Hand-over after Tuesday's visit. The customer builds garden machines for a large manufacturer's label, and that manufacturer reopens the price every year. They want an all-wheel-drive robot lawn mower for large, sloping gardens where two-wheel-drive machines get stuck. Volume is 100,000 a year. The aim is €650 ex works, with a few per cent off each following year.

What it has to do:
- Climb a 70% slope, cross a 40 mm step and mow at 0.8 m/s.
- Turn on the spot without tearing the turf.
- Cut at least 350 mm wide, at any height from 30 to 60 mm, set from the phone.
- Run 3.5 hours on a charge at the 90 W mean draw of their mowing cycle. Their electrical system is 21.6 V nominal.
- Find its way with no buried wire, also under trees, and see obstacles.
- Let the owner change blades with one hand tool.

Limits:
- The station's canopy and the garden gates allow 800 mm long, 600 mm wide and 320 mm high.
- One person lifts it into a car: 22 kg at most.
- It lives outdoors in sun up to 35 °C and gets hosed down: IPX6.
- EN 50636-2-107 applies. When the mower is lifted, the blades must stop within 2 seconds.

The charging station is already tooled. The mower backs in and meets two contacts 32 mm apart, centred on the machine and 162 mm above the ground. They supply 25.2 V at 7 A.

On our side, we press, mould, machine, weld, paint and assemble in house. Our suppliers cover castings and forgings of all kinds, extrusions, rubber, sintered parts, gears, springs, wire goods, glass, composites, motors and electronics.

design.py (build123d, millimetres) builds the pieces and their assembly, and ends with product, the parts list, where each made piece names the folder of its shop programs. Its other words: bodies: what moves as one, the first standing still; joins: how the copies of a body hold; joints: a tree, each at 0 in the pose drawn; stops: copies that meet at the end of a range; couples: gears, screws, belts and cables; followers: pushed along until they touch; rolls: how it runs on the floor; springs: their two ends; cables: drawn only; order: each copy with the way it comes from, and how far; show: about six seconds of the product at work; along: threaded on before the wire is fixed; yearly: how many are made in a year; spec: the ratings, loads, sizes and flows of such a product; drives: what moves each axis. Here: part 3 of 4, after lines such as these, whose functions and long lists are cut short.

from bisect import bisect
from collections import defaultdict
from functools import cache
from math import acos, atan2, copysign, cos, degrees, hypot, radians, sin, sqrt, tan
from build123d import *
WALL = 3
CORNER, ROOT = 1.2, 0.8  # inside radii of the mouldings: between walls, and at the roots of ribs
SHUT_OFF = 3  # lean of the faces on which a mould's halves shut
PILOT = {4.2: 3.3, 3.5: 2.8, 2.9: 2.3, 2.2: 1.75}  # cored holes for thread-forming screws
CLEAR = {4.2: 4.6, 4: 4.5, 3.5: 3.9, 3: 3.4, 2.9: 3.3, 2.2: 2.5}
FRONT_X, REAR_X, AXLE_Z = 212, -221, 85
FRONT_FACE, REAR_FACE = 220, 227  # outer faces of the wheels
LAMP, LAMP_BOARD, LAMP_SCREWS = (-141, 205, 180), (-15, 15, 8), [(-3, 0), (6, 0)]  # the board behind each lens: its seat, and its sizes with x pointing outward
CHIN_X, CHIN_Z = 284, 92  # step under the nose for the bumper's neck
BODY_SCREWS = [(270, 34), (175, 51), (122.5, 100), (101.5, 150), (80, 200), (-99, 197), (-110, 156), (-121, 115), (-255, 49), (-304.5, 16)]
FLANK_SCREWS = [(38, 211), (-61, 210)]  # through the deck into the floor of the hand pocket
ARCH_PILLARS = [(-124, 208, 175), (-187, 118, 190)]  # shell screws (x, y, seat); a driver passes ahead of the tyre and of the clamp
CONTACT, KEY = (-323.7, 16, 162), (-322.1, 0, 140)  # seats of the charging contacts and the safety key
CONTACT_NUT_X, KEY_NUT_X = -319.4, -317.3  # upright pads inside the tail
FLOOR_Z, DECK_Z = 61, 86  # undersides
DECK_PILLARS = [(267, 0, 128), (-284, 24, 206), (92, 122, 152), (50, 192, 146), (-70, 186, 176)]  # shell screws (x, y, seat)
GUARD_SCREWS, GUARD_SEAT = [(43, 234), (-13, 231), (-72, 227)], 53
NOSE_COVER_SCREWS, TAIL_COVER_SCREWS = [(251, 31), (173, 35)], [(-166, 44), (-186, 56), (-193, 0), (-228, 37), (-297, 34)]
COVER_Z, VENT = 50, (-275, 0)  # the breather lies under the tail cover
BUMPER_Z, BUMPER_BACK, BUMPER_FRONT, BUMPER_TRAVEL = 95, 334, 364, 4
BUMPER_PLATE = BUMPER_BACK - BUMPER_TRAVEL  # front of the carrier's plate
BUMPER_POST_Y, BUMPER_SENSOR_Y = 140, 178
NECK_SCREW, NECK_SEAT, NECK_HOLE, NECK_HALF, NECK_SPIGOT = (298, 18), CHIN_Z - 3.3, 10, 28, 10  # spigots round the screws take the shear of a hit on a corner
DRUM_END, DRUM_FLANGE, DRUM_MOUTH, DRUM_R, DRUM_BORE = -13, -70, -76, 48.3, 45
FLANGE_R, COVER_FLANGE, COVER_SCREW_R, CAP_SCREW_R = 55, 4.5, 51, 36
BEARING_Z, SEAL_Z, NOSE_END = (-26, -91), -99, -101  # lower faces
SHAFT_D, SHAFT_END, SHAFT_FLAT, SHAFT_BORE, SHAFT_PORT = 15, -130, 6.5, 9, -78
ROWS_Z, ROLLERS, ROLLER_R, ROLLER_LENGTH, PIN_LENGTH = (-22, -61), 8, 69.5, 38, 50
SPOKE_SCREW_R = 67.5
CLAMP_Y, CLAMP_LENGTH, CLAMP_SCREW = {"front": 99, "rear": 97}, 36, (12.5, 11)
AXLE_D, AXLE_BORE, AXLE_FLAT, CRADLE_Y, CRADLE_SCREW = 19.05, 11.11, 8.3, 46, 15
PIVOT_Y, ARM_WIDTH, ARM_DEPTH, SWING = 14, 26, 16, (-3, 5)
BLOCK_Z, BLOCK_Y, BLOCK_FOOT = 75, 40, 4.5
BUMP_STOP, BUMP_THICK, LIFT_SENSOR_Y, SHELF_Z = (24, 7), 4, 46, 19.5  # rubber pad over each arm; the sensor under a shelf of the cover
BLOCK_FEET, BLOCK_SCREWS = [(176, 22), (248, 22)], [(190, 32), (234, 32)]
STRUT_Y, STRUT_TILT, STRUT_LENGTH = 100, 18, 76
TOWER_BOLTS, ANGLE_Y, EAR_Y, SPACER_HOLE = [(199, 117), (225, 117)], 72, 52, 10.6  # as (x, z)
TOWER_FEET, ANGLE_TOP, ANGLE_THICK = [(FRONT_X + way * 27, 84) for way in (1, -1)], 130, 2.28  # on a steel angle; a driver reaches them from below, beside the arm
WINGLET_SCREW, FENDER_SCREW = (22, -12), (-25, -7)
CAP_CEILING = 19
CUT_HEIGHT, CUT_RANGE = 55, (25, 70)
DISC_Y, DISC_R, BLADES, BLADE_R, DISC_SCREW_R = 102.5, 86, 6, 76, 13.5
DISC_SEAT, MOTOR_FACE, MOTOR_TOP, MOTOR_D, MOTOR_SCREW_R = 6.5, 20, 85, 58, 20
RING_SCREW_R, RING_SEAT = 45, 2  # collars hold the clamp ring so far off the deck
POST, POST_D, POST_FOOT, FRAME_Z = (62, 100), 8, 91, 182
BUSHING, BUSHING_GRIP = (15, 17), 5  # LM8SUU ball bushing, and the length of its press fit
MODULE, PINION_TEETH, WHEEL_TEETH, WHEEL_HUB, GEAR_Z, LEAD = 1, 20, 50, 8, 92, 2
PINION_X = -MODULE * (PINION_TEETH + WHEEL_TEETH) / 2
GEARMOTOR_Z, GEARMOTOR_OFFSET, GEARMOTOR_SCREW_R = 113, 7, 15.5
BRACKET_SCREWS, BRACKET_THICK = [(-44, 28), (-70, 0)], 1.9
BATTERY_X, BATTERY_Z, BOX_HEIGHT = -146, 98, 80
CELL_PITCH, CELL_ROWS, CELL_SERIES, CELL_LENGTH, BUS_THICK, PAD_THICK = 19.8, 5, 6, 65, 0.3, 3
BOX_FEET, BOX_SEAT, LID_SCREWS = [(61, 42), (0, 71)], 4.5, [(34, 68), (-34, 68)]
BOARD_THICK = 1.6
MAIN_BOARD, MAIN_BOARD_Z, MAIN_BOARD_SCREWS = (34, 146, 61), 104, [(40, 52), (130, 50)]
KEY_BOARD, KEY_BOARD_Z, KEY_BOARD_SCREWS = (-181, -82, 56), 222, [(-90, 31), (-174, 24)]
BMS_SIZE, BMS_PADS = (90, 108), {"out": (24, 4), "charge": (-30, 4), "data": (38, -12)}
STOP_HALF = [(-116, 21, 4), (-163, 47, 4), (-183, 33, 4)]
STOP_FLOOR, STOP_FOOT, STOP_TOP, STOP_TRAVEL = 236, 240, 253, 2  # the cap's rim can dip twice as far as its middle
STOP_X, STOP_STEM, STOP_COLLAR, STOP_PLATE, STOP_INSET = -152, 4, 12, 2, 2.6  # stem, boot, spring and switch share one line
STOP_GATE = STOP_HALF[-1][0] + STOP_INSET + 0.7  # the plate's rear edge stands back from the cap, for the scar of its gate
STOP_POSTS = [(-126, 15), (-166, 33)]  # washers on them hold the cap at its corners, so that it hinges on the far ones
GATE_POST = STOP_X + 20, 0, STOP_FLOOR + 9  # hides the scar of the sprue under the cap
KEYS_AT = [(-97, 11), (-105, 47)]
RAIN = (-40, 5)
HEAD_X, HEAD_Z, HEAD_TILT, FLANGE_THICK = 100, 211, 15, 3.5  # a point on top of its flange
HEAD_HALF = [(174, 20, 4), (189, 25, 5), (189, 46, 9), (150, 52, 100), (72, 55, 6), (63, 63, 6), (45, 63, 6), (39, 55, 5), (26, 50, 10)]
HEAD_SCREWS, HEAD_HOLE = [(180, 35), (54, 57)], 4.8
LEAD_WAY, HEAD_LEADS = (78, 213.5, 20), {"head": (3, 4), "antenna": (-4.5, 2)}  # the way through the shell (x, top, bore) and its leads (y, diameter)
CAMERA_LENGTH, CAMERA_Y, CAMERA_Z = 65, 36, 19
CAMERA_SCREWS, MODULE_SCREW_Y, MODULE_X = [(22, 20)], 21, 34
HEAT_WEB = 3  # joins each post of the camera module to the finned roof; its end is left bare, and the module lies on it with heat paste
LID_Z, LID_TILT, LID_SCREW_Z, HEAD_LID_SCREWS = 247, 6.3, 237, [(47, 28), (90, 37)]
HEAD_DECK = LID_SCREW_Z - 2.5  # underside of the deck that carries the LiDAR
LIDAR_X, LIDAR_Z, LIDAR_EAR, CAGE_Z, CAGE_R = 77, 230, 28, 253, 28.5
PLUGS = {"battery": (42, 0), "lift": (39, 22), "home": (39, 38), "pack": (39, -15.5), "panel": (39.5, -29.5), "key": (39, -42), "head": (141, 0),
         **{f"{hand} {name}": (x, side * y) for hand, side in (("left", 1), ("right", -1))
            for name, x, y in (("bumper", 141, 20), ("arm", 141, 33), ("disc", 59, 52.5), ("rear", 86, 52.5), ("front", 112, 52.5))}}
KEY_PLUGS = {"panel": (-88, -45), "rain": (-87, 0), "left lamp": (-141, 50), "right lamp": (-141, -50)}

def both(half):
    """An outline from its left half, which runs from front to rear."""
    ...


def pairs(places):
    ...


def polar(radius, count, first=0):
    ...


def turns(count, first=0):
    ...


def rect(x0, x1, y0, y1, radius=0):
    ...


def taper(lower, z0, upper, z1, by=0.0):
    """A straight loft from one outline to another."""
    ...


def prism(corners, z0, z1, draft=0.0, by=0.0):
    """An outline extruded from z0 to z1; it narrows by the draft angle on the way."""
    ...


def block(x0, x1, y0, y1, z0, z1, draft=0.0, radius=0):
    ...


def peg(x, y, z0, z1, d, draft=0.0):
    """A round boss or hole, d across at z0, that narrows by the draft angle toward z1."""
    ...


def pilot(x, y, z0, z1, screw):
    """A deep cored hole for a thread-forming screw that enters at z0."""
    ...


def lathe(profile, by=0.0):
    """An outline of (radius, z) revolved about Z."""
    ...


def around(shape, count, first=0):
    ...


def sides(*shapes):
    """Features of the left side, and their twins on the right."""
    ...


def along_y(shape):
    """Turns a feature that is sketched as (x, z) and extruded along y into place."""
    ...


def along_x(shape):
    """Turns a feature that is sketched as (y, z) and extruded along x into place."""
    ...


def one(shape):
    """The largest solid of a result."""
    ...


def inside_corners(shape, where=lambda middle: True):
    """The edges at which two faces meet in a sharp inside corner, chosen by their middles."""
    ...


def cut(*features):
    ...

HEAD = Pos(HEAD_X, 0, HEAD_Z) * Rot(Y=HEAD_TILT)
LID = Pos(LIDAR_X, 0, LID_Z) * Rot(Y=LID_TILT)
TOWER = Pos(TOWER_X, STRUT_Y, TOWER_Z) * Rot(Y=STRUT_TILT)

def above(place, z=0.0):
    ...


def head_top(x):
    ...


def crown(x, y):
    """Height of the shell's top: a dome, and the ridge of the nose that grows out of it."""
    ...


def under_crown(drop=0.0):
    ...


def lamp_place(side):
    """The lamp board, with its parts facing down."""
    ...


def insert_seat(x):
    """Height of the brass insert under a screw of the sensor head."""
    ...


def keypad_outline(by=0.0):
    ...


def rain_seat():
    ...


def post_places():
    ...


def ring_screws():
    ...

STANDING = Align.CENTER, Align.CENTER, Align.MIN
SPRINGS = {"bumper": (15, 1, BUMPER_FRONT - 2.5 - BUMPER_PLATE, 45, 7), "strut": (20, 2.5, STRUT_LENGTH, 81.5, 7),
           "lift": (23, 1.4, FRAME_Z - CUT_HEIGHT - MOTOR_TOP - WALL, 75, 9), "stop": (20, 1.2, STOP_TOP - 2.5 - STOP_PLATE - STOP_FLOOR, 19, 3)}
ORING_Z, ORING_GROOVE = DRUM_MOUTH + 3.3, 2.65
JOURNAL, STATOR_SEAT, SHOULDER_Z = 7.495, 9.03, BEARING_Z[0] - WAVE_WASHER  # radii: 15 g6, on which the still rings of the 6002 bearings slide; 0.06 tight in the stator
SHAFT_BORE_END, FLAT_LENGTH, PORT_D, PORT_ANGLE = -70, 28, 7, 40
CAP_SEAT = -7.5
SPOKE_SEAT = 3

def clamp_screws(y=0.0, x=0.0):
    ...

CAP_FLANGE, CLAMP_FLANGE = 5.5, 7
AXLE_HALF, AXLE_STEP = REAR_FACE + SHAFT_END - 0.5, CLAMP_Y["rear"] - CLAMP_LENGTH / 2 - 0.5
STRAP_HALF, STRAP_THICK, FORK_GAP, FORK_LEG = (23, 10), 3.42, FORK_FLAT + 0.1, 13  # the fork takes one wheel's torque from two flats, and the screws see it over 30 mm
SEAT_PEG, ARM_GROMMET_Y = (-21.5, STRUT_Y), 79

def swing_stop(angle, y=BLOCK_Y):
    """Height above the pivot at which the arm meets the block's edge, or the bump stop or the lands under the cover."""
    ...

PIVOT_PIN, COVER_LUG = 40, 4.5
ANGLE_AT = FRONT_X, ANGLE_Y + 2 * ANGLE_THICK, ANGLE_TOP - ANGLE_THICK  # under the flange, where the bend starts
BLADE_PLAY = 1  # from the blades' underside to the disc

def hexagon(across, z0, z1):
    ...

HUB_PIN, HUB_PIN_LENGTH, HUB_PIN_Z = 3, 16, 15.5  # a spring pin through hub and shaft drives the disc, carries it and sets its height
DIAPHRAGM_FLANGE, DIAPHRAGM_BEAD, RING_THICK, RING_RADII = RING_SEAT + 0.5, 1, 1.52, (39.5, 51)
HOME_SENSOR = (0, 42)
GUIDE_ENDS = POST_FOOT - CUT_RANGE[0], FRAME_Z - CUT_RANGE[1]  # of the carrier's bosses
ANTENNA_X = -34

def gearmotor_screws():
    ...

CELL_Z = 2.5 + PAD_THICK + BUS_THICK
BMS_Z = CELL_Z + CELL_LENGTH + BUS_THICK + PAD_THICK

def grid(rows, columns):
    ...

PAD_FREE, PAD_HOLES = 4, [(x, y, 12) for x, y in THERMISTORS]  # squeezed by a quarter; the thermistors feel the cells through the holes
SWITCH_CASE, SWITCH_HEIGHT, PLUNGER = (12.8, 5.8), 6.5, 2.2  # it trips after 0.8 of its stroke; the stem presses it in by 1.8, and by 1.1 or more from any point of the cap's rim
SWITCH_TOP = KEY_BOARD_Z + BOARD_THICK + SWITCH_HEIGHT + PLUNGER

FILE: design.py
@cache
def make_stop_stem():  # with the plate that carries the cap, and the cup for the spring
    top, plate, cup = STOP_TOP - 2.5, STOP_FOOT + STOP_PLATE, SPRINGS["stop"][0] + 2 * ROOT + 0.4
    with BuildPart() as stem:
        add([prism(both(STOP_HALF), STOP_FOOT, plate, 2.3, -STOP_INSET), peg(STOP_X, 0, top, STOP_FOOT + 1, cup + 3.4, -2)])
        cut(peg(STOP_X, 0, top - STOP_PLATE, STOP_FOOT, cup, -2))
        add(peg(STOP_X, 0, SWITCH_TOP + 0.2, top - 1, STOP_STEM - 0.2, -0.6))
        fillet(inside_corners(stem.part), ROOT)
        cut(block(STOP_GATE - 3, STOP_GATE, -50, 50, STOP_FOOT, plate))
        cut(*(peg(x, y, STOP_FOOT, plate, 7.2) for x, y in pairs(STOP_POSTS)), peg(*GATE_POST[:2], STOP_FOOT, plate, 10.5))
    return stem.part


@cache
def make_stop_boot():  # stretched over the shell's collar and round the stem; its dome gives through the whole stroke
    r, neck, top = STOP_COLLAR / 2 - 0.4, STOP_STEM / 2 - 0.3, STOP_FOOT + 6
    with BuildPart() as boot:
        add(lathe([(r, STOP_FLOOR), (r + 1.6, STOP_FLOOR), (r + 1.4, STOP_FOOT + 1), (r + 0.2, top - 2, 1.5), (neck + 1.5, top - 1.2), (neck + 1.3, top), (neck, top),
                   (neck, top - 2), (r - 0.4, top - 2.7, 1), (r, STOP_FOOT + 0.5)]))
    return boot.part


TACT_HEIGHT = 5


def key_place(x, y):
    """On the crown, and square to it."""
    return Plane((x, y, crown(x, y)), z_dir=(crown(x - 4, y) - crown(x + 4, y), crown(x, y - 4) - crown(x, y + 4), 8)).location


@cache
def make_keypad():
    with BuildPart() as pad:
        add(one(one(keypad_outline() & under_crown(-0.5)) - under_crown(0.8)))
        add([key_place(x, y) * peg(0, 0, -0.1, 1.4, 17.5, 35) for x, y in pairs(KEYS_AT)])
        cut(*(key_place(x, y) * peg(0, 0, -1.5, 0.6, 16.8, 30) for x, y in pairs(KEYS_AT)))  # each key is a web 0.8 thick and 5 wide round its stem
        add([peg(x, y, crown(x, y) + 1, KEY_BOARD_Z + BOARD_THICK + TACT_HEIGHT + 0.2, 4.2, 2) for x, y in pairs(KEYS_AT)])  # stems
    return pad.part


STUD = [(0, -1.5), (4.2, -1.5), (4.6, -1), (4.6, 0), (2.5, 0), (2.5, 11.5), (2, 12), (0, 12)]  # M5
ELECTRODE = [(0, -1.2), (1.8, -1.2), (2.5, -0.5), (2.5, 0), (1.53, 0), (1.53, 7.6), (1.2, 8), (0, 8)]  # knurled under its head


@cache
def make_charging_contact():
    with BuildPart() as stud:
        add(lathe(STUD))
    return stud.part


@cache
def make_rain_electrode():
    with BuildPart() as stud:
        add(lathe(ELECTRODE))
    return stud.part


# ---- Sensor head
def plinth(wall=0.0):
    """The ribbed walls round the LiDAR, which are open toward the camera housing; or the room under their deck, whose front leans further."""
    body = taper(rect(26, 140, -55.5, 55.5, 12), 200, rect(38, 140, -44, 44, 9), 256, -wall)
    return one(body & (under_deck() if wall else block(0, HEAD_X - 0.3, -70, 70, 200, 260, 1)))


def under_deck():
    return block(0, HEAD_X + 0.9, -70, 70, 200, HEAD_DECK, SHUT_OFF)


def lidar_well(by, z0, z1):
    return one(peg(LIDAR_X, 0, z0, z1, 46 + 2 * by, -2).fuse(prism(rect(LIDAR_X - 5, LIDAR_X + 5, -LIDAR_EAR - 5, LIDAR_EAR + 5, 3), z0, z1, -2, by)))


@cache
def make_head_base(raw=False):
    deck, ears = HEAD_DECK, (LIDAR_EAR, -LIDAR_EAR)
    ribs = [along_x(prism([(50, 205), (55.7, 205), (48.5, 240), (46.5, 241.5), (45.5, 240)], x - 1.9, x + 1.9)) & block(x - 1.9, x + 1.9, 0, 70, 205, 245, 1) for x in range(48, 97, 6)]
    with BuildPart() as base:
        add([plinth() - above(LID, -0.1), *sides(*map(one, ribs)), HEAD * block(-100, 110, -70, 70, -5, 0)])
        add([peg(x, y, head_screw_seat(x), head_screw_seat(x) - 2, 9, -2) for x, y in pairs(HEAD_SCREWS)])
        add(prism(both(HEAD_HALF), 170, 260, 0.6, 0.2) & above(HEAD, -FLANGE_THICK), mode=Mode.INTERSECT)
        cut(plinth(2.5))
        add([one(lidar_well(2.3, LIDAR_Z - 2.5, deck) & under_deck()), *(peg(LIDAR_X, y, LIDAR_Z, LIDAR_Z - 10, 6.4, 2) for y in ears)])
        cut(block(40, 110, -42.3, 42.3, LID_SCREW_Z, 260, -2, 7), lidar_well(0, LIDAR_Z, 240), block(LIDAR_X, 110, -12, 12, LIDAR_Z + 0.5, 240, -2))
        cut(*(peg(x, y, LID_SCREW_Z, deck, CLEAR[2.9], 2) for x, y in pairs(HEAD_LID_SCREWS)), peg(LIDAR_X, 8, LIDAR_Z, LIDAR_Z - 2.5, 9, 2))
        cut(*(peg(x, y, head_screw_seat(x), 240, 8.4, -2) for x, y in pairs(HEAD_SCREWS)))
        if not raw:
            cut(*(HEAD * peg(x, y, -5, 1, CLEAR[3]) for x, y in pairs(CAMERA_SCREWS)), *(peg(LIDAR_X, y, LIDAR_Z, LIDAR_Z - 10, 3) for y in ears))
            cut(*(peg(x, y, head_screw_seat(x), head_screw_seat(x) - 5, HEAD_HOLE) for x, y in pairs(HEAD_SCREWS)))
    return base.part


def head_screw_seat(x):
    return round(head_top(x) - 0.2, 1)


CAMERA_BACK = [(47.5, 0, 3), (50.5, 30, 5), (-50.5, 30, 5), (-47.5, 0, 3)]
CAMERA_FRONT = [(50.5, 0, 4), (54, 36, 6), (-54, 36, 6), (-50.5, 0, 4)]
WINDOW_X, BEZEL = CAMERA_LENGTH - 3, [(-18, 1), (18, 1), (14.5, 4), (-14.5, 4)]


def camera_vents():
    return [along_y(block(x0, x1, z0, z1, 56, 44, 1.5, 1.2)) for x0, x1, z0, z1 in [*((9, 41, z, z + 3.8) for z in (10, 15.5, 21)), (31, 38, 5.4, 8.4)]]


@cache
def make_camera_housing(raw=False):
    """Built on the head's flange; x runs along it."""
    slant = Rot(Y=-HEAD_TILT)
    inside = lambda plan: [(y * 0.945, z + (4.2 if not z else -5), 2) for y, z, _ in plan]
    with BuildPart() as housing:
        add(along_x(taper(CAMERA_BACK, -9, CAMERA_FRONT, CAMERA_LENGTH)) & slant * block(0, 200, -70, 70, -50, 80))
        room = along_x(taper([(y, z + 1.3 * (z < 5), r) for y, z, r in inside(CAMERA_BACK)], -9, inside(CAMERA_FRONT), CAMERA_LENGTH)) & slant * block(2.5, 200, -70, 70, -50, 80)
        cut(one(room).cut(*sides(along_x(block(MODULE_SCREW_Y - HEAT_WEB / 2, MODULE_SCREW_Y + HEAT_WEB / 2, CAMERA_Z, 40, MODULE_X, -9, -1)))))
        cut(along_x(prism(CAMERA_FRONT, WINDOW_X, CAMERA_LENGTH, -1.5, -1.8)))
        add(along_x(prism(BEZEL, WINDOW_X - 1, CAMERA_LENGTH, 1.5)))  # night light's bezel
        cut(*(along_x(taper(rect(y - 1.45, y + 1.45, 27.5, 40), -10, rect(y - 0.85, y + 0.85, 33, 40), CAMERA_LENGTH - 6)) for y in (4.8 * k for k in range(-9, 10))))  # fins
        cut(*sides(*camera_vents()))
        add([one(along_x(peg(y, CAMERA_Z, MODULE_X, -9, 6.2, -1)) & slant * block(1, 200, -70, 70, -50, 80)) for y in (MODULE_SCREW_Y, -MODULE_SCREW_Y)])
        cut(*(along_x(pilot(y, CAMERA_Z, MODULE_X, MODULE_X - 8, 2.9)) for y in (MODULE_SCREW_Y, -MODULE_SCREW_Y)), along_x(block(-12, 12, 6, 18, 8, -10, 2, 3)))
        if not raw:
            cut(*(peg(x, y, 0, 6, 3) for x, y in pairs(CAMERA_SCREWS)))
    return housing.part


@cache
def make_camera_window():
    with BuildPart() as window:
        add(along_x(prism(CAMERA_FRONT, WINDOW_X, WINDOW_X + 2, by=-1.9)))
        cut(along_x(prism(BEZEL, WINDOW_X, CAMERA_LENGTH, by=0.1)), *(along_x(peg(y, CAMERA_Z, WINDOW_X, WINDOW_X + 2, 13.2, -35)) for y in (CAMERA_Y, -CAMERA_Y)))
    return window.part


@cache
def make_camera_module():
    with BuildPart() as module:
        add([along_x(block(-44, 44, CAMERA_Z - 10, CAMERA_Z + 8, MODULE_X, MODULE_X + 3)), along_x(block(-15, 15, CAMERA_Z - 9, CAMERA_Z + 6, 14, MODULE_X + 14))])
        add([Pos(0, y, CAMERA_Z) * along_x(lathe([(0, MODULE_X + 3), (7.5, MODULE_X + 3), (7.5, WINDOW_X - 2), (6.5, WINDOW_X - 2), (6.5, WINDOW_X + 1), (4.5, WINDOW_X + 1), (4, WINDOW_X), (0, WINDOW_X + 1.2)])) for y in (CAMERA_Y, -CAMERA_Y)])
        cut(*(along_x(peg(y, CAMERA_Z, MODULE_X, MODULE_X + 3, CLEAR[2.9])) for y in (MODULE_SCREW_Y, -MODULE_SCREW_Y)))
    return module.part


def cage_legs():
    return [(LIDAR_X + x, y) for x, y in polar(CAGE_R, 3, 60)]


def lid_form(wall=0.0):
    """Under the lid's top, with the mound for the LiDAR."""
    plate = block(0, 200, -70, 70, 200, 270) - above(LID, 2.3 - wall)
    return one(plate.fuse(peg(LIDAR_X, 0, CAGE_Z - wall, 240, 66 - wall, -50)))


@cache
def make_head_lid():
    plan = both([(153, 41, 15), (100, 43, 30), (92, 47.5, 4), (62, 47, 4), (58, 44, 4), (37, 44, 9)])
    with BuildPart() as lid:
        add(one((lid_form() - lid_form(2.3)) & prism(plan, 230, 260, 1, 0.3)))
        add([one(peg(x, y, LID_SCREW_Z, 255, 6.2, -1) & lid_form(1)) for x, y in pairs(HEAD_LID_SCREWS)])
        fillet(inside_corners(lid.part).filter_by(lambda edge: edge.is_closed), ROOT)
        cut(*(pilot(x, y, LID_SCREW_Z, LID_SCREW_Z + 8.3, 2.9) for x, y in pairs(HEAD_LID_SCREWS)))
        cut(peg(LIDAR_X, 0, 240, 260, 49), *(peg(x, y, 240, 260, CLEAR[2.2]) for x, y in cage_legs()))
    return lid.part


CAGE_BORE, CAGE_HEIGHT = CAGE_R - 2.8, 27
CAGE_VAULT = [(14, CAGE_HEIGHT - 2.8), (CAGE_BORE - 3.6, CAGE_HEIGHT - 5.6, 12), (CAGE_BORE - 0.6, 10), (CAGE_BORE, 0)]


@cache
def make_lidar_cage():
    r, top = CAGE_BORE, CAGE_HEIGHT
    legs = around(block(5, 40, -2.75, 2.75, -1, 30, 1.5), 3, 60)
    with BuildPart() as cage:
        add(lathe([(32.5, 0), (32, 2), (r + 5.5, 2), (r + 5.2, 9), (r + 3.2, 11), (r - 1, top - 3.5, 16), (13, top), (0, top), (0, top - 2.8), *CAGE_VAULT]))
        cut(peg(0, 0, 2, top + 1, 70).cut(peg(0, 0, top - 4, top + 2, 27.6, 15), *legs))
        cut(*(peg(x, y, 0, 5.5, PILOT[2.2]) for x, y in polar(CAGE_R, 3, 60)))
    return cage.part


@cache
def make_lidar():
    top = CAGE_Z - LIDAR_Z
    with BuildPart() as body:
        add(lathe([(0, 0), (22, 0), (22, top - 2), (24.3, top - 2), (24.3, top + 1, 0.8), (0, top + 1)]))
        add(block(-4.5, 4.5, -LIDAR_EAR - 4.5, LIDAR_EAR + 4.5, 0, 2.5, 0, 3))
        cut(*(peg(0, y, 0, 3, CLEAR[3]) for y in (LIDAR_EAR, -LIDAR_EAR)))
    return body.part


@cache
def make_lidar_dome():
    with BuildPart() as dome:
        with Locations((0, 0, CAGE_Z - LIDAR_Z + 1)):
            Sphere(21.5, arc_size1=0, align=STANDING)
    return dome.part


# ---- Standard and bought parts
@cache
def tapping_screw(d, length):
    r, head, height = d / 2, 0.95 * d, 0.83 * d
    with BuildPart() as screw:
        add(lathe([(0, -length), (0.2 * r, -length), (r, 0.8 * d - length), (r, 0), (head, 0), (head, 0.55 * height), (0.65 * head, height), (0, height)]))
        cut(hexagon(0.6 * d, height, 0.4 * height))
    return screw.part


@cache
def cap_screw(d, length):
    head, key = {3: (5.5, 2.5), 4: (7, 3)}[d]
    with BuildPart() as screw:
        add(lathe([(0, -length), (0.38 * d, -length), (d / 2, 0.12 * d - length), (d / 2, 0), (head / 2, 0), (head / 2, 0.9 * d), (head / 2 - 0.1 * d, d), (0, d)]))
        cut(hexagon(key, d, 0.45 * d))
    return screw.part


@cache
def button_screw(d, length):
    r, height = 0.95 * d, 0.55 * d
    with BuildPart() as screw:
        add(lathe([(0, -length), (0.38 * d, -length), (d / 2, 0.12 * d - length), (d / 2, 0), (r, 0), (r, 0.15 * height), (0.8 * r, 0.65 * height), (0.45 * r, height), (0, height)]))
        cut(hexagon({3: 2, 4: 2.5}[d], height, 0.35 * height))
    return screw.part


@cache
def sleeve(bore, outside, length):
    """Bearing rings, bushes, washers, inserts, pins and magnets, standing on z = 0."""
    with BuildPart() as ring:
        Cylinder(outside / 2, length, align=STANDING)
        if bore:
            Hole(bore / 2)
    return ring.part


@cache
def make_inner_ring():
    with BuildPart() as ring:
        add([sleeve(15, 20.4, 9), Pos(Z=2.5) * sleeve(20, 26, 4)])
    return ring.part


@cache
def make_outer_ring():
    with BuildPart() as ring:
        add(sleeve(20.6, 32, 9))
        cut(peg(0, 0, 2.45, 6.55, 26.2))
    return ring.part


@cache
def make_insert():
    with BuildPart() as insert:
        add(peg(0, 0, 0, -6, 5) - peg(0, 0, 0, -6, 4))
    return insert.part


@cache
def nut(d, across, height):
    with BuildPart() as body:
        add(hexagon(across, 0, height))
        cut(peg(0, 0, 0, height, d))
    return body.part


@cache
def make_lock_nut():  # ISO 7040 M5
    with BuildPart() as body:
        add(nut(5, 8, 4.7) & lathe([(0, 0), (4.1, 0), (4.6, 0.5), (4.6, 4.2), (4.1, 4.7), (0, 4.7)]))
        add(lathe([(2.5, 4.7), (3.75, 4.7), (3.75, 5.6), (3.2, 6.2), (2.5, 6.2)]))
    return body.part


@cache
def make_shaft_seal():  # 15 x 26 x 7
    with BuildPart() as seal:
        add(lathe([(9, 0), (12.6, 0), (13, 0.7), (13, 7), (11.5, 7), (11.5, 2), (9.6, 2), (9.8, 6.6), (9, 6.6), (7.5, 5), (8.9, 2)]))
    return seal.part


@cache
def make_o_ring():
    with BuildPart() as ring:
        Torus(44, 1)
    return ring.part


@cache
def make_cell():
    with BuildPart() as cell:
        add(lathe([(0, 0), (8.8, 0), (9.2, 0.5), (9.2, 63.3), (8.8, 63.8), (3.3, 63.8), (3.3, CELL_LENGTH), (0, CELL_LENGTH)]))
    return cell.part


@cache
def make_hall_switch():
    with BuildPart() as switch:
        Box(14, 10, 6, align=STANDING)
        fillet(switch.edges().filter_by(Axis.Z), 1.5)
    return switch.part


@cache
def make_stop_switch():
    with BuildPart() as case:
        Box(*SWITCH_CASE[::-1], SWITCH_HEIGHT, align=STANDING)
        cut(peg(0, 0, SWITCH_HEIGHT - 3.6, SWITCH_HEIGHT, 2.1))
    return case.part


@cache
def make_key_socket():
    with BuildPart() as socket:
        add(lathe([(0, -6), (3, -6), (3, -2), (8, -2), (8, 0), (6, 0), (6, 20), (0, 20)]))
    return socket.part


@cache
def make_gnss_antenna():
    with BuildPart() as antenna:
        add([block(-20, 20, -20, 20, 0, 2, 0, 2), block(-17.5, 17.5, -17.5, 17.5, 2, 8, 0, 3), block(-12.5, 12.5, -12.5, 12.5, 8, 12, 0, 2)])
    return antenna.part


# ---- Where each copy sits, what it moves with, and the order of assembly
at, bodies = defaultdict(list), defaultdict(list, frame=[])
joins, joints, stops, couples, springs, drives, order = ([] for _ in range(7))
UP, DOWN, AHEAD, BEHIND, FLIP = (0, 0, 1), (0, 0, -1), (1, 0, 0), (-1, 0, 0), Rot(X=180)
HANDS = ("left", 1), ("right", -1)


def xyz(vector):
    return [round(v, 4) for v in vector]


def point(place, *where):
    return xyz((place * Pos(*where)).position)


def axis(place, way=1):
    return xyz(Plane(place).z_dir * way)


def put(body, piece, *places):
    """Adds copies of a piece to a body, and gives their names."""
    names = [f"{piece}-{len(at[piece]) + k + 1}" for k in range(len(places))]
    at[piece] += places
    bodies[body] += names
    return names


def step(steps, names, way=None, travel=260):
    steps.append({"put": names, **({"from": list(way), "travel": travel} if way and steps else {})})


def fit(steps, body, piece, places, way=None, travel=260):
    """Puts copies in one step; they come from `way`. Gives the name of a single copy, or all names."""
    names = put(body, piece, *places if isinstance(places, list) else [places])
    step(steps, names, way, travel)
    return names if isinstance(places, list) else names[0]


def screw(steps, body, piece, places):
    return fit(steps, body, piece, places, axis(places[0]), 40)


def mount(steps, name, parts, way=None, travel=260):
    """Brings in a group that was built aside."""
    steps.append({"group": name, "steps": parts})
    steps.append({"put": ["@" + name], **({"from": list(way), "travel": travel} if way else {})})


def spots(places, z, turn=Pos(), frame=Pos()):
    return [frame * Pos(x, y, z) * turn for x, y in places]


def hinge(name, on, place, **more):
    joints.append({"name": name, "type": "hinge", "on": on, "moves": name, "at": point(place), "axis": axis(place), **more})


def slide(name, on, where, way, travel, **more):
    joints.append({"name": name, "type": "slide", "on": on, "moves": name, "at": list(where), "axis": list(way), "range": travel, **more})


def spring(steps, kind, piece, lower, upper, place):
    copy = fit(steps, lower, piece, place, axis(place), 110)
    springs.append({"copy": copy, "from": [lower, point(place)], "to": [upper, point(place, 0, 0, SPRINGS[kind][2])]})
    return copy


def wheel_place(x, face, side):
    """z points outward along the axle, y down."""
    return Pos(x, side * face, AXLE_Z) * Rot(X=-90 * side) * Rot(Z=90 - 90 * side)


def shaft_port(place):
    return place * Pos(Z=SHAFT_PORT) * Rot(X=90 - PORT_ANGLE)


def hub_motor(name, still, place):
    steps, drum_steps, cover_steps, out, back = [], [], [], axis(place), axis(place, -1)
    shaft = fit(steps, still, "Hub shaft", place)
    joins.append([fit(steps, still, "Port grommet", shaft_port(place) * Pos(Z=6), axis(shaft_port(place)), 20), shaft, "press"])
    stator = fit(steps, still, "Hub stator", place, out)
    fit(steps, still, "Wave washer", place * Pos(Z=SHOULDER_Z), out)
    drum = fit(drum_steps, name, "Hub drum", place)
    cover = fit(cover_steps, name, "Hub cover", place)
    seal = fit(cover_steps, name, "Shaft seal", place * Pos(Z=SEAL_Z), out)
    for z, way, housing, group in zip(BEARING_Z, (back, out), (drum, cover), (drum_steps, cover_steps)):  # pressed in by their outer rings, which turn; the inner ones slide onto the shaft
        (inner,), (outer,) = put(still, "Hub bearing inner ring", place * Pos(Z=z)), put(name, "Hub bearing outer ring", place * Pos(Z=z))
        step(group, [inner, outer], way)
        joins.append([outer, housing, "press"])
    magnets = fit(drum_steps, name, "Magnet ring", place, back)
    mount(steps, name + " drum", drum_steps, out)
    fit(cover_steps, name, "Hub O-ring", place * Pos(Z=ORING_Z), out)
    mount(steps, name + " cover", cover_steps, back)
    screw(steps, name, "Cap screw M3x10", spots(polar(COVER_SCREW_R, 6, 30), DRUM_MOUTH - COVER_FLANGE, FLIP, place))
    joins.extend([[stator, shaft, "press"], [magnets, drum, "glue"], [seal, cover, "press"]])
    joints.append({"name": name, "type": "hinge", "on": still, "moves": name, "at": point(place, 0, 0, -50), "axis": [0, 1, 0]})
    drives.append({"joint": name, "by": [stator, magnets], "rated": 4, "peak": 6, "speed": 675})  # direct drive, 1 N m an ampere: 1 m/s at 112 rpm; a rear wheel needs 3.8 N m on a slope of 80%
    return steps, shaft


def roller_row(wheel, name, row, kind):
    """Eight rollers between two carriers; z of `row` points to the outer carrier."""
    steps, treads = [], []
    fit(steps, wheel, f"Inner {kind} carrier", row * FLIP)
    for k, angle in enumerate(turns(ROLLERS, 180 / ROLLERS), 1):
        parts, roller, place = [], f"{name} roller {k}", row * Rot(Z=angle) * Pos(X=ROLLER_R) * Rot(X=90)
        core = fit(parts, roller, "Roller core", place)
        treads.append(fit(parts, roller, "Roller tread", place, axis(place), 50))
        fit(parts, wheel, "Roller pin", place * Pos(Z=-PIN_LENGTH / 2), axis(place), 55)
        joins.append([treads[-1], core, "overmould"])
        hinge(roller, wheel, place)
        mount(steps, roller, parts, axis(row), 50)
    fit(steps, wheel, f"Outer {kind} carrier", row, axis(row), 50)
    screw(steps, wheel, "Screw 2.9x9.5", spots(polar(SPOKE_SCREW_R, ROLLERS), SPOKE_SEAT, frame=row))
    return steps, treads


def wheel_face(steps, name, place):
    dish = fit(steps, name, "Wheel dish", place, axis(place))
    joins.append([fit(steps, name, "Trim ring", place, axis(place)), dish, "glue"])
    fit(steps, name, "Hub cap", place, axis(place))
    screw(steps, name, "Cap screw M3x12", spots(polar(CAP_SCREW_R, 6), CAP_SEAT, frame=place))


def shaft_clamp(body, x, y):
    """The cap under a wheel's shaft."""
    place = Pos(x, y, AXLE_Z) * FLIP
    cap = fit(order, body, "Clamp cap", place, DOWN, 40)
    screw(order, body, "Cap screw M4x12", spots(clamp_screws(), CAP_FLANGE, frame=place))
    return cap


# Machine screws carry a locking patch on their threads, and the screws that pass through the chassis a sealing patch under their heads; neither is drawn
# Chassis, main board, cutting motors and lift
DECK_TOP, CUT = DECK_Z + WALL, Pos(Z=CUT_HEIGHT)
chassis = fit(order, "frame", "Chassis", Pos())
joins.append([fit(order, "frame", "Breather", Pos(*VENT, FLOOR_Z + WALL), UP), chassis, "glue"])
discs = {}

for hand, side in HANDS:
    parts, name, seat = [], hand + " disc", Pos(0, side * DISC_Y, DECK_TOP)
    place = discs[name] = CUT * Pos(Y=side * DISC_Y) * Rot(Z=90 - 90 * side)
    (motor,), (shaft,) = put("deck", "Cutting motor", place), put(name, "Cutting motor shaft", place)
    step(parts, [motor, shaft])
    diaphragm = fit(parts, "frame", "Diaphragm", seat, DOWN, 60)
    joins.append([fit(parts, "frame", "Bead clamp", seat * Pos(Z=DIAPHRAGM_BEAD + 0.5), DOWN, 60), diaphragm, "clamp"])
    hub = fit(parts, name, "Disc hub", place, DOWN, 40)
    pin = fit(parts, name, "Spring pin", place * Pos(0, -HUB_PIN_LENGTH / 2, HUB_PIN_Z) * Rot(X=-90), (0, side, 0), 30)
    joins += [[pin, hub, "press"], [pin, shaft, "press"]]
    mount(order, name + " motor", parts, UP)
    hinge(name, "deck", place)
    drives.append({"joint": name, "by": [motor, shaft], "rated": 0.53, "peak": 0.9, "speed": 18000})  # 165 W at 3000 rpm; the peak is what 13 A give
fit(order, "frame", "Clamp ring", spots(pairs([(0, DISC_Y)]), DECK_TOP + RING_SEAT), UP)
screw(order, "frame", "Screw 2.9x9.5", spots(ring_screws(), DECK_TOP + RING_SEAT + RING_THICK))
fit(order, "frame", "Main board", Pos(Z=MAIN_BOARD_Z), UP)
screw(order, "frame", "Screw 2.9x9.5", spots(pairs(MAIN_BOARD_SCREWS), MAIN_BOARD_Z + BOARD_THICK))
fit(order, "frame", "Lift post", spots(post_places(), DECK_TOP), UP)
screw(order, "frame", "Button screw M4x10", spots(post_places(), DECK_Z, FLIP))
parts = []
(lead_screw,), (lead_nut,) = put("lift screw", "Lead screw", Pos()), put("lift", "Lead nut", CUT)
step(parts, [lead_screw, lead_nut])
lift_wheel = fit(parts, "lift screw", "Lift wheel", Pos(Z=GEAR_Z), DOWN, 40)
(lift_outer,), (lift_inner,) = put("frame", "Lift bearing outer ring", Pos(Z=GEAR_Z - 6)), put("lift screw", "Lift bearing inner ring", Pos(Z=GEAR_Z - 6))
step(parts, [lift_outer, lift_inner], DOWN, 40)  # pressed on at the bench, with the anvil under the inner ring; the group then goes into the chassis by the outer ring
mount(order, "lead screw", parts, UP)
parts, gearmotor_place = [], Pos(PINION_X, 0, GEARMOTOR_Z)
(gearmotor,), (gearmotor_shaft,) = put("frame", "Gearmotor", gearmotor_place), put("lift pinion", "Gearmotor shaft", gearmotor_place)
step(parts, [gearmotor, gearmotor_shaft])
fit(parts, "frame", "Gearmotor bracket", Pos(Z=GEARMOTOR_Z - BRACKET_THICK), DOWN, 40)
screw(parts, "frame", "Button screw M3x5", spots(gearmotor_screws(), GEARMOTOR_Z - BRACKET_THICK, FLIP))
pinion = fit(parts, "lift pinion", "Lift pinion", Pos(PINION_X, 0, GEAR_Z), DOWN, 40)
mount(order, "lift drive", parts, UP)
screw(order, "frame", "Screw 3.5x9.5", spots(pairs(BRACKET_SCREWS), GEARMOTOR_Z))
joins += [[lift_outer, chassis, "press"], [lift_inner, lead_screw, "press"], [lift_wheel, lead_screw, "press"], [pinion, gearmotor_shaft, "press"]]
slide("lift", "frame", point(CUT, 0, 0, MOTOR_TOP), UP, [h - CUT_HEIGHT for h in CUT_RANGE])
slide("deck", "lift", point(CUT, 0, 0, MOTOR_TOP), UP, [0, CUT_RANGE[1] - CUT_HEIGHT])  # the discs yield upward off the nut, as far as the frame: further from a lower setting
hinge("lift screw", "frame", Pos(Z=GEAR_Z))
hinge("lift pinion", "frame", gearmotor_place)
couples += [{"follows": "lift screw", "drive": "lift", "ratio": -360 / LEAD, "between": [lead_screw, lead_nut], "unit": True},
            {"follows": "lift pinion", "drive": "lift screw", "ratio": -WHEEL_TEETH / PINION_TEETH, "between": [pinion, lift_wheel]}]
drives.append({"joint": "lift", "by": [gearmotor, gearmotor_shaft], "rated": 250, "peak": 380, "speed": 2.6})  # 0.18 N m and 200 rpm, 2.5 : 1, lead 2
parts = []
carrier = fit(parts, "deck", "Lift carrier", CUT)
joins.append([fit(parts, "deck", "Magnet", CUT * Pos(*HOME_SENSOR, MOTOR_TOP + WALL + 13), UP, 30), carrier, "glue"])
bushings = [bushing for z, way in ((GUIDE_ENDS[0], DOWN), (GUIDE_ENDS[1] - BUSHING[1], UP)) for bushing in fit(parts, "deck", "Ball bushing", spots([POST, (-POST[0], POST[1])], z, frame=CUT), way, 30)]
joins += [[bushing, carrier, "press"] for bushing in bushings]  # they roll, so that a push under one disc can't lock the carrier
mount(order, "carrier", parts, UP)
screw(order, "deck", "Cap screw M4x10", [spot for place in discs.values() for spot in spots(polar(MOTOR_SCREW_R, 4, 45), MOTOR_TOP + WALL, frame=place)])
for place in spots(post_places(), CUT_HEIGHT + MOTOR_TOP + WALL):
    spring(order, "lift", "Lift spring", "deck", "frame", place)
parts = []
lift_frame = fit(parts, "frame", "Lift frame", Pos(Z=FRAME_Z))
joins.append([fit(parts, "frame", "Hall switch", Pos(*HOME_SENSOR, FRAME_Z - 6), DOWN, 30), lift_frame, "glue"])
joins.append([fit(parts, "frame", "GNSS antenna", Pos(ANTENNA_X, 0, FRAME_Z + WALL), UP, 30), lift_frame, "glue"])
mount(order, "lift frame", parts, UP)
screw(order, "frame", "Button screw M4x10", spots(post_places(), FRAME_Z + WALL))
stops += [{"joint": "deck", "at": 0, "between": [carrier, lead_nut]}, {"joint": "deck", "at": CUT_RANGE[1] - CUT_HEIGHT, "between": [carrier, lift_frame]},
          {"joint": "lift", "at": CUT_RANGE[0] - CUT_HEIGHT, "between": [bushings[0], chassis]}, {"joint": "lift", "at": CUT_RANGE[1] - CUT_HEIGHT, "between": [carrier, lift_frame]}]

# Side body
fit(order, "frame", "Perimeter seal", Pos(), UP)
parts = []
side_body = fit(parts, "frame", "Side body", Pos())
joins += [[stud, side_body, "glue"] for stud in fit(parts, "frame", "Charging contact", [Pos(*seat) * Rot(Y=90) for seat in pairs([CONTACT])], BEHIND, 30)]  # bedded in sealant
screw(parts, "frame", "Lock nut M5", spots(pairs([(CONTACT_NUT_X, CONTACT[1])]), CONTACT[2], Rot(Y=90)))  # the leads' ring terminals under them are left out
fit(parts, "frame", "Safety key", Pos(*KEY) * Rot(Y=90), BEHIND, 40)  # switch, panel seal and removable key are one piece
screw(parts, "frame", "Panel nut", [Pos(KEY_NUT_X, *KEY[1:]) * Rot(Y=90)])
joins.append([fit(parts, "frame", "Neck grommet", Pos(NECK_SCREW[0], 0, CHIN_Z + 0.1), UP, 12), side_body, "press"])
for hand, side in HANDS:
    joins.append([fit(parts, "frame", "Axle bush", Pos(REAR_X, 0, AXLE_Z) * Rot(X=-90 * side), (0, side, 0), 40), side_body, "press"])
    joins.append([fit(parts, "frame", "Arm boot", Pos(FRONT_X, 0, AXLE_Z) * Rot(Z=90 + 90 * side) * Rot(X=90), (0, side, 0), 40), side_body, "glue"])
mount(order, "side body", parts, UP)
screw(order, "frame", "Screw 4.2x19", spots(pairs(BODY_SCREWS), FLOOR_Z, FLIP))
screw(order, "frame", "Screw 4.2x13", spots(pairs(FLANK_SCREWS), DECK_Z, FLIP))

# Rear axle and front suspension
axle = fit(order, "frame", "Rear axle", Pos(REAR_X, 0, AXLE_Z) * Rot(X=90), (0, 1, 0), 300)
for _, side in HANDS:
    joins.append([fit(order, "frame", "Axle grommet", Pos(REAR_X, side * (AXLE_HALF - 8), AXLE_Z) * Rot(X=-90 * side), (0, side, 0), 20), axle, "press"])
fit(order, "frame", "Axle strap", [Pos(REAR_X, side * CRADLE_Y, AXLE_Z + AXLE_FLAT) * Rot(Z=90 - 90 * side) for _, side in HANDS], UP)
screw(order, "frame", "Screw 4.2x19", spots(pairs((REAR_X + way * CRADLE_SCREW, CRADLE_Y) for way in (1, -1)), AXLE_Z + AXLE_FLAT + STRAP_THICK))
FRONT = Pos(FRONT_X, 0, AXLE_Z)
pivot_block = fit(order, "frame", "Suspension block", FRONT, UP)
screw(order, "frame", "Screw 4.2x13", spots(pairs(BLOCK_FEET), BLOCK_Z + BLOCK_FOOT))
arms, pivot_pins = {}, []
for hand, side in HANDS:
    parts, name, pivot = [], hand + " arm", FRONT * Pos(Y=side * PIVOT_Y) * Rot(Y=90 * side)
    arms[hand] = fit(parts, name, name.capitalize(), FRONT)
    joins.append([fit(parts, name, "Pivot bush", pivot * Pos(Z=-12.5), AHEAD, 40), arms[hand], "press"])
    joins.append([fit(parts, name, "Spring seat", FRONT * Pos(Y=side * STRUT_Y), UP, 30), arms[hand], "press"])
    joins.append([fit(parts, name, "Arm grommet", FRONT * Pos(Y=side * ARM_GROMMET_Y + 1.5) * Rot(X=90), DOWN, 20), arms[hand], "glue"])
    joins.append([fit(parts, name, "Magnet", FRONT * Pos(0, side * LIFT_SENSOR_Y, ARM_DEPTH / 2 - 3), UP, 20), arms[hand], "glue"])
    mount(order, name, parts, (0, side, 0), 150)
    pivot_pins += put("frame", "Pivot pin", pivot * Pos(Z=-PIVOT_PIN / 2))
    order.append({"put": pivot_pins[-1:], "path": [[-34, 0, 0], [0, 0, 120]]})
    hinge(name, "frame", pivot, range=list(SWING), lifted=True)
parts = []
block_cover = fit(parts, "frame", "Block cover", FRONT)
bump_stops = fit(parts, "frame", "Bump stop", spots(pairs([(0, BLOCK_Y - BUMP_STOP[1] / 2)]), swing_stop(SWING[1]), frame=FRONT), DOWN, 30)
joins += [[piece, block_cover, "glue"] for piece in bump_stops + fit(parts, "frame", "Lift sensor", spots(pairs([(0, LIFT_SENSOR_Y)]), SHELF_Z, FLIP, FRONT), DOWN, 30)]
mount(order, "block cover", parts, UP)
screw(order, "frame", "Cap screw M4x12", spots(pairs(BLOCK_SCREWS), AXLE_Z + COVER_LUG))
stops += [{"joint": hand + " arm", "at": angle, "between": [arm, stop]} for (hand, arm), pad in zip(arms.items(), bump_stops) for angle, stop in zip(SWING, (pivot_block, pad))]
for _, side in HANDS:  # the towers' angles go on before the wheels hide their screws
    out, bolts = (0, side, 0), [Pos(x, 0, z) * Rot(X=-90 * side) for x, z in TOWER_BOLTS]
    fit(order, "frame", "Tower spacer", [bolt * Pos(Z=EAR_Y) for bolt in bolts], out, 40)
    joins += [[seal, side_body, "press"] for seal in fit(order, "frame", "Spacer grommet", [bolt * Pos(Z=EAR_Y + 3) for bolt in bolts], out, 40)]
    fit(order, "frame", "Tower angle", Pos(ANGLE_AT[0], side * ANGLE_AT[1], ANGLE_AT[2]) * Rot(Z=90 - 90 * side), out, 40)
    screw(order, "frame", "Cap screw M4x30", [bolt * Pos(Z=ANGLE_Y + ANGLE_THICK) for bolt in bolts])

# Battery: thirty cells, six in series and five in parallel
BATTERY = Pos(BATTERY_X, 0, BATTERY_Z)
MIDDLE = BATTERY * Pos(Z=CELL_Z + CELL_LENGTH / 2)
battery_box = fit(order, "frame", "Battery box", BATTERY, UP)
screw(order, "frame", "Screw 4.2x13", spots(pairs(BOX_FEET), BOX_SEAT, frame=BATTERY))
joins.append([fit(order, "frame", "Cell pad", BATTERY * Pos(Z=2.5 + PAD_THICK - PAD_FREE), UP), battery_box, "glue"])  # the pads are self-adhesive
parts = []
fit(parts, "frame", "Cell holder", MIDDLE * FLIP)
cells = fit(parts, "frame", "Cell", [MIDDLE * Pos(x, y) * Rot(X=180 * (k // CELL_ROWS % 2)) * Pos(Z=-CELL_LENGTH / 2) for k, (x, y) in enumerate(grid(CELL_ROWS, CELL_SERIES))], UP, 80)
fit(parts, "frame", "Cell holder", MIDDLE, UP, 60)
for columns in ((0,), (0, 1), (1, 2), (2, 3), (3, 4), (4, 5), (5,)):
    on_top = columns[-1] % 2 == 0 or len(columns) == 1
    y = CELL_PITCH * (sum(columns) / len(columns) - (CELL_SERIES - 1) / 2)
    plate = fit(parts, "frame", "Link bus" if columns[1:] else "End bus", MIDDLE * Pos(0, y, CELL_LENGTH / 2 if on_top else -CELL_LENGTH / 2 - BUS_THICK), UP if on_top else DOWN, 20)
    joins += [[plate, cell, "weld"] for k, cell in enumerate(cells) if k // CELL_ROWS in columns]
mount(order, "cells", parts, UP)
top_pad = fit(order, "frame", "Cell pad", BATTERY * Pos(Z=BMS_Z - PAD_THICK), UP)
joins += [[top_pad, plate, "glue"], [fit(order, "frame", "Battery board", BATTERY * Pos(Z=BMS_Z), UP), top_pad, "glue"]]
fit(order, "frame", "Battery lid", BATTERY, UP)
screw(order, "frame", "Screw 3.5x9.5", spots(pairs(LID_SCREWS), BOX_HEIGHT + 2.5, frame=BATTERY))

# Wheels. Their leads are drawn in through the arms and the axle, and plugged while the body is open
rolling = []
for hand, side in HANDS:
    out, name, place = (0, side, 0), hand + " front", wheel_place(FRONT_X, FRONT_FACE, side)
    parts, shaft = hub_motor(name, hand + " arm", place)
    treads = []
    for label, kind, row in (("inner", "omni", place * Pos(Z=ROWS_Z[1]) * Rot(Z=180 / ROLLERS) * FLIP), ("outer", "outboard", place * Pos(Z=ROWS_Z[0]))):
        row_parts, row_treads = roller_row(name, f"{name} {label}", row, kind)
        mount(parts, f"{name} {label} row", row_parts, out, 100)
        treads += row_treads
    wheel_face(parts, name, place)
    mount(order, name, parts, out, 120)
    joins.append([shaft_clamp(hand + " arm", FRONT_X, side * CLAMP_Y["front"]), shaft, "clamp"])
    rolling.append([name, *treads])
    name, place = hand + " rear", wheel_place(REAR_X, REAR_FACE, side)
    parts, shaft = hub_motor(name, "frame", place)
    fit(parts, name, "Rear rim", place, out, 100)
    rolling.append([name, fit(parts, name, "Rear tyre", place, out, 100)])
    wheel_face(parts, name, place)
    fit(order, "frame", "Clamp top", Pos(REAR_X, side * CLAMP_Y["rear"], AXLE_Z), UP, 40)
    mount(order, name, parts, out, 140)
    cap = shaft_clamp("frame", REAR_X, side * CLAMP_Y["rear"])
    joins += [[cap, shaft, "clamp"], [cap, axle, "clamp"]]

# Sensor head
head_parts, camera_parts, lid_parts, forward = [], [], [], axis(HEAD * Rot(Y=90))
fit(head_parts, "frame", "Head base", Pos())
housing = fit(camera_parts, "frame", "Camera housing", HEAD)
fit(camera_parts, "frame", "Camera module", HEAD, forward, 70)
screw(camera_parts, "frame", "Screw 2.9x9.5", spots(pairs([(MODULE_X + 3, MODULE_SCREW_Y)]), CAMERA_Z, Rot(Y=90), HEAD))
joins.append([fit(camera_parts, "frame", "Camera window", HEAD, forward, 30), housing, "glue"])
mount(head_parts, "camera", camera_parts, UP, 60)
screw(head_parts, "frame", "Button screw M3x8", spots(pairs(CAMERA_SCREWS), -FLANGE_THICK, FLIP, HEAD))
step(head_parts, put("frame", "LiDAR", Pos(LIDAR_X, 0, LIDAR_Z)) + put("frame", "LiDAR dome", Pos(LIDAR_X, 0, LIDAR_Z)), UP, 60)
screw(head_parts, "frame", "Button screw M3x8", spots(pairs([(LIDAR_X, LIDAR_EAR)]), LIDAR_Z + 2.5))
fit(lid_parts, "frame", "Head lid", Pos())
fit(lid_parts, "frame", "LiDAR cage", Pos(LIDAR_X, 0, CAGE_Z), UP, 40)
screw(lid_parts, "frame", "Screw 2.2x6.5", spots(cage_legs(), CAGE_Z - 2.3, FLIP))
mount(head_parts, "head lid", lid_parts, UP, 60)
screw(head_parts, "frame", "Screw 2.9x9.5", spots(pairs(HEAD_LID_SCREWS), LID_SCREW_Z - 2.5, FLIP))

# Top shell with its controls, lamps and head. Its three leads are long enough to be plugged while it is held 150 above its seat
joins.append([fit(order, "frame", "Seam seal", Pos(), UP), side_body, "glue"])
parts, board_parts = [], []
shell = fit(parts, "frame", "Top shell", Pos())
joins += [[insert, shell, "press"] for insert in fit(parts, "frame", "Insert", [Pos(x, y, insert_seat(x)) for x, y in pairs(HEAD_SCREWS)], UP, 40)]
joins += [[stud, shell, "press"] for stud in fit(parts, "frame", "Rain electrode", spots(pairs([RAIN]), rain_seat(), FLIP), UP, 30)]  # with sealant under their heads
joins.append([fit(parts, "frame", "Head grommet", Pos(LEAD_WAY[0], 0, LEAD_WAY[1] - 7), UP, 30), shell, "press"])
joins += [[fit(parts, "frame", hand.capitalize() + " lens", Pos(), (0, side, 0), 40), shell, "glue"] for hand, side in HANDS]
fit(parts, "frame", "Lamp board", [lamp_place(side) for _, side in HANDS], DOWN, 60)
screw(parts, "frame", "Screw 2.9x9.5", [spot for _, side in HANDS for spot in spots(LAMP_SCREWS, BOARD_THICK, frame=lamp_place(side))])
joins.append([fit(parts, "frame", "Keypad", Pos(), UP, 40), shell, "glue"])
joins.append([fit(parts, "frame", "Stop boot", Pos(X=STOP_X), UP, 30), shell, "press"])
spring(parts, "stop", "Stop spring", "frame", "stop", Pos(STOP_X, 0, STOP_FLOOR))
stop_stem = fit(parts, "stop", "Stop stem", Pos(), UP, 40)
stop_washers = fit(parts, "frame", "Washer M3", spots(pairs(STOP_POSTS), STOP_FOOT + STOP_PLATE), UP, 30)
screw(parts, "frame", "Screw 2.9x9.5", spots(pairs(STOP_POSTS), STOP_FOOT + STOP_PLATE + 0.8))
joins.append([fit(parts, "stop", "Stop cap", Pos(), UP, 40), stop_stem, "glue"])
key_board = fit(board_parts, "frame", "Key board", Pos(Z=KEY_BOARD_Z))
(stop_switch,), (plunger,) = put("frame", "Stop switch", Pos(STOP_X, 0, KEY_BOARD_Z + BOARD_THICK)), put("plunger", "Stop switch plunger", Pos(STOP_X, 0, SWITCH_TOP - 3.5))
step(board_parts, [stop_switch, plunger], UP, 20)
joins.append([stop_switch, key_board, "solder"])
joins.append([fit(board_parts, "frame", "Frost sensor", Pos(*GATE_POST[:2], KEY_BOARD_Z + BOARD_THICK), UP, 20), key_board, "solder"])
mount(parts, "key board", board_parts, DOWN, 120)
screw(parts, "frame", "Screw 2.9x9.5", spots(pairs(KEY_BOARD_SCREWS), KEY_BOARD_Z, FLIP))
mount(parts, "head", head_parts, UP, 100)
screw(parts, "frame", "Button screw M4x10", [Pos(x, y, head_screw_seat(x)) for x, y in pairs(HEAD_SCREWS)])
mount(order, "shell", parts, UP)
screw(order, "frame", "Screw 4.2x16", [Pos(x, y, seat - WALL) * FLIP for x, y, seat in pairs(DECK_PILLARS + ARCH_PILLARS)])
slide("stop", "frame", (STOP_X, 0, STOP_FLOOR), DOWN, [0, STOP_TRAVEL])
slide("plunger", "frame", (STOP_X, 0, SWITCH_TOP), DOWN, [0, PLUNGER])
stops += [{"joint": "stop", "at": 0, "between": [stop_stem, stop_washers[0]]}, {"joint": "stop", "at": STOP_TRAVEL, "between": [stop_stem, shell]}]

# Spring towers, which overhang the shell, and fenders
for hand, side in HANDS:
    tower = Pos(Y=(side - 1) * STRUT_Y) * TOWER
    fit(order, "frame", hand.capitalize() + " tower", tower, UP, 80)
    screw(order, "frame", "Cap screw M4x10", spots([(x, side * y) for x, y in TOWER_FEET], ANGLE_AT[2], FLIP))
    spring(order, "strut", "Strut spring", hand + " arm", "frame", tower * Pos(Z=CAP_CEILING - STRUT_LENGTH))
    screw(order, "frame", "Tower cap", [tower])
    for piece, (x, y) in ((" winglet", WINGLET_SCREW), (" fender", FENDER_SCREW)):
        fit(order, "frame", hand.capitalize() + piece, tower, axis(tower), 80)
        screw(order, "frame", "Button screw M3x8", [tower * Pos(x, side * y, 2)])

# Discs with their blades, undercovers, side guards and bumper
for name, place in discs.items():
    parts, pivots = [], [place * Rot(Z=angle) * Pos(X=BLADE_R) for angle in turns(BLADES, 90)]
    disc = fit(parts, name, "Cutting disc", place)
    joins += [[insert, disc, "press"] for insert in fit(parts, name, "Insert", [pivot * Pos(Z=BLADE_PLAY) * FLIP for pivot in pivots], DOWN, 20)]
    step(parts, [put(f"{name} blade {k}", "Blade", pivot)[0] for k, pivot in enumerate(pivots, 1)], DOWN, 20)
    fit(parts, name, "Blade screw", pivots, DOWN, 20)
    for k, pivot in enumerate(pivots, 1):
        hinge(f"{name} blade {k}", name, pivot)
    mount(order, name, parts, DOWN, 70)
    screw(order, name, "Button screw M4x8", spots(polar(DISC_SCREW_R, 3, 90), DISC_SEAT - 2.5, FLIP, place))
for piece, screws in (("Nose cover", NOSE_COVER_SCREWS), ("Tail cover", TAIL_COVER_SCREWS)):
    fit(order, "frame", piece, Pos(), DOWN, 50)
    screw(order, "frame", "Screw 4.2x13", spots(pairs(screws), FLOOR_Z - 3, FLIP))
for hand, side in HANDS:
    fit(order, "frame", hand.capitalize() + " guard", Pos(), DOWN, 50)
    screw(order, "frame", "Screw 4.2x13", spots([(x, side * y) for x, y in GUARD_SCREWS], GUARD_SEAT - WALL, FLIP))
parts, face_parts, posts = [], [], pairs([(BUMPER_PLATE, BUMPER_POST_Y)])
bumper_carrier = fit(parts, "frame", "Bumper carrier", Pos())
joins += [[sensor, bumper_carrier, "glue"] for sensor in fit(parts, "frame", "Hall switch", spots(pairs([(BUMPER_PLATE, BUMPER_SENSOR_Y)]), BUMPER_Z, Rot(Y=90)), AHEAD, 30)]
for place in spots(posts, BUMPER_Z, Rot(Y=90)):
    spring(parts, "bumper", "Bumper spring", "frame", "bumper", place)
bumper = fit(face_parts, "bumper", "Bumper face", Pos())
joins += [[magnet, bumper, "glue"] for magnet in fit(face_parts, "bumper", "Magnet", spots(pairs([(342, BUMPER_SENSOR_Y)]), BUMPER_Z, Rot(Y=90)), BEHIND, 30)]
mount(parts, "bumper face", face_parts, AHEAD, 60)
bumper_washers = fit(parts, "bumper", "Washer M4", spots(posts, BUMPER_Z, Rot(Y=-90), Pos(X=-WALL)), BEHIND, 30)
screw(parts, "bumper", "Screw 4.2x13", spots(posts, BUMPER_Z, Rot(Y=-90), Pos(X=-WALL - 1)))
mount(order, "bumper", parts, DOWN, 60)
fit(order, "frame", "Washer M4", spots(pairs([NECK_SCREW]), NECK_SEAT, FLIP), DOWN, 30)
screw(order, "frame", "Screw 4.2x16", spots(pairs([NECK_SCREW]), NECK_SEAT - 1, FLIP))
slide("bumper", "frame", (BUMPER_BACK, 0, BUMPER_Z), BEHIND, [0, BUMPER_TRAVEL])
stops += [{"joint": "bumper", "at": 0, "between": [bumper_washers[0], bumper_carrier]}, {"joint": "bumper", "at": BUMPER_TRAVEL, "between": [bumper, bumper_carrier]}]


def cable(d, finish, *way):
    """Through points (x, y, z) of the frame, or (body, x, y, z); a point may end with its direction."""
    rows = [p if isinstance(p[0], str) else ("frame", *p) for p in way]
    p = [Vector(*row[1:4]) for row in rows]
    heading = lambda k: Vector(*rows[k][4]) if rows[k][4:] else sum(((b - a).normalized() for a, b in zip(p[max(k - 1, 0):k + 1], p[max(k - 1, 0) + 1:k + 2])), Vector())
    cables.append({"d": d, "finish": finish, "through": [[row[0], xyz(p[k]), xyz(heading(k).normalized())] for k, row in enumerate(rows)]})


def plug(name, rise=0.0, aside=0.0):
    """Comes down into a socket of the main board."""
    x, y = PLUGS[name]
    return x, y + aside, MAIN_BOARD_Z + BOARD_THICK + rise, DOWN


def key_plug(name, drop=0.0, aside=0.0, way=UP):
    x, y = KEY_PLUGS[name]
    return x, y + aside, KEY_BOARD_Z - drop, way


def bms_pad(name, rise, side=1):
    x, y = BMS_PADS[name]
    return BATTERY_X + x, side * y, BMS_TOP + rise, AHEAD


def hub_lead(body, place):
    """From the stator through the port and the bore of the shaft."""
    port, inward = shaft_port(place), axis(place, -1)
    return [(body, *point(port, 0, 0, z), axis(port, -1)) for z in (25, 7.5)] + [(body, *point(place, 0, 0, z), inward) for z in (SHAFT_PORT - 7.5, SHAFT_END)]


# Rails. Pack: 21.6 V (18 to 25.2 V), 30 A, from the cells through the battery board's switch and 30 A fuse, on two 3.3 mm2 leads, to the main board. The battery board has its own
#   controller, which the charger starts. Charge: 25.2 V 7 A from the tail contacts, through a transistor that is on only while it flows. 12 V 3 A and 5 V 1 A by step-down converters,
#   3.3 V 0.5 A by a regulator, on the main board. The power key or the dock starts the converters and the controller holds them on; switched off, the mower draws under 1 mA.
# Wheel motors (4 A rated, 6 A peak) and cutting motors (8 A, 13 A peak): a gate driver, six 60 V transistors of 8 milliohms and a shunt each; together they lose 5 W at the rated currents.
#   By the shunts the controller limits each motor, and their sum to 25 A. Each cable has three phases and five Hall wires, and ends in a phase plug (8 A a contact for a wheel,
#   23 A for a disc) and a Hall plug, whose lines have pull-ups and filters. A wheel's two plugs follow one another through the arm or the axle; its grommets are threaded on before they are crimped.
# Lift gear motor (0.8 A): DRV8871, with its encoder on a 6-way lead. Home and bumper Hall switches: 5 V, 3-way leads to the controller's inputs.
# Lift sensors: 3.3 V, 3-way leads to two analogue inputs. When the mower is picked up, both arms drop to their stops, and the controller brakes the discs and latches the stop.
#   Uphill from 25 degrees the light nose can bring them there too: the mower climbs there with its discs switched off beforehand, and drives on without the latch only while the shunts show 3 A or more in the two rear wheels together.
# Safety key (its own lead) and stop switch (on the key board) lie in series in the enable line, which the controller feeds. When it opens, gates take the pulses from the discs and the lift, and from two phases
#   of each wheel: the low transistors short the windings, and bear the 45 A with which a disc brakes in 0.3 s. The controller latches the stop until a key is pressed.
#   The third phase of a wheel can't turn it, but passes a direct current that holds the mower on a slope, 1.6 A on 20 degrees. There are no friction brakes and no fans.
# Keys, rain electrodes, the frost sensor and the two side lamps (12 V, 20 mA each, switched on the main board) share the key board's lead. In frost the controller keeps wheels and discs off. A sounder on the main board warns before the discs start.
# Head: 12 V 1.3 A and CAN to the camera module, which feeds the LiDAR and the GNSS antenna; both units are sealed, as the head is vented.
# Plugs are left out, and each cable ends at the foot of its socket
cables, BLACK, RED, GREY = [], "black rubber", "red rubber", "grey rubber"
BMS_TOP = BATTERY_Z + BMS_Z + BOARD_THICK
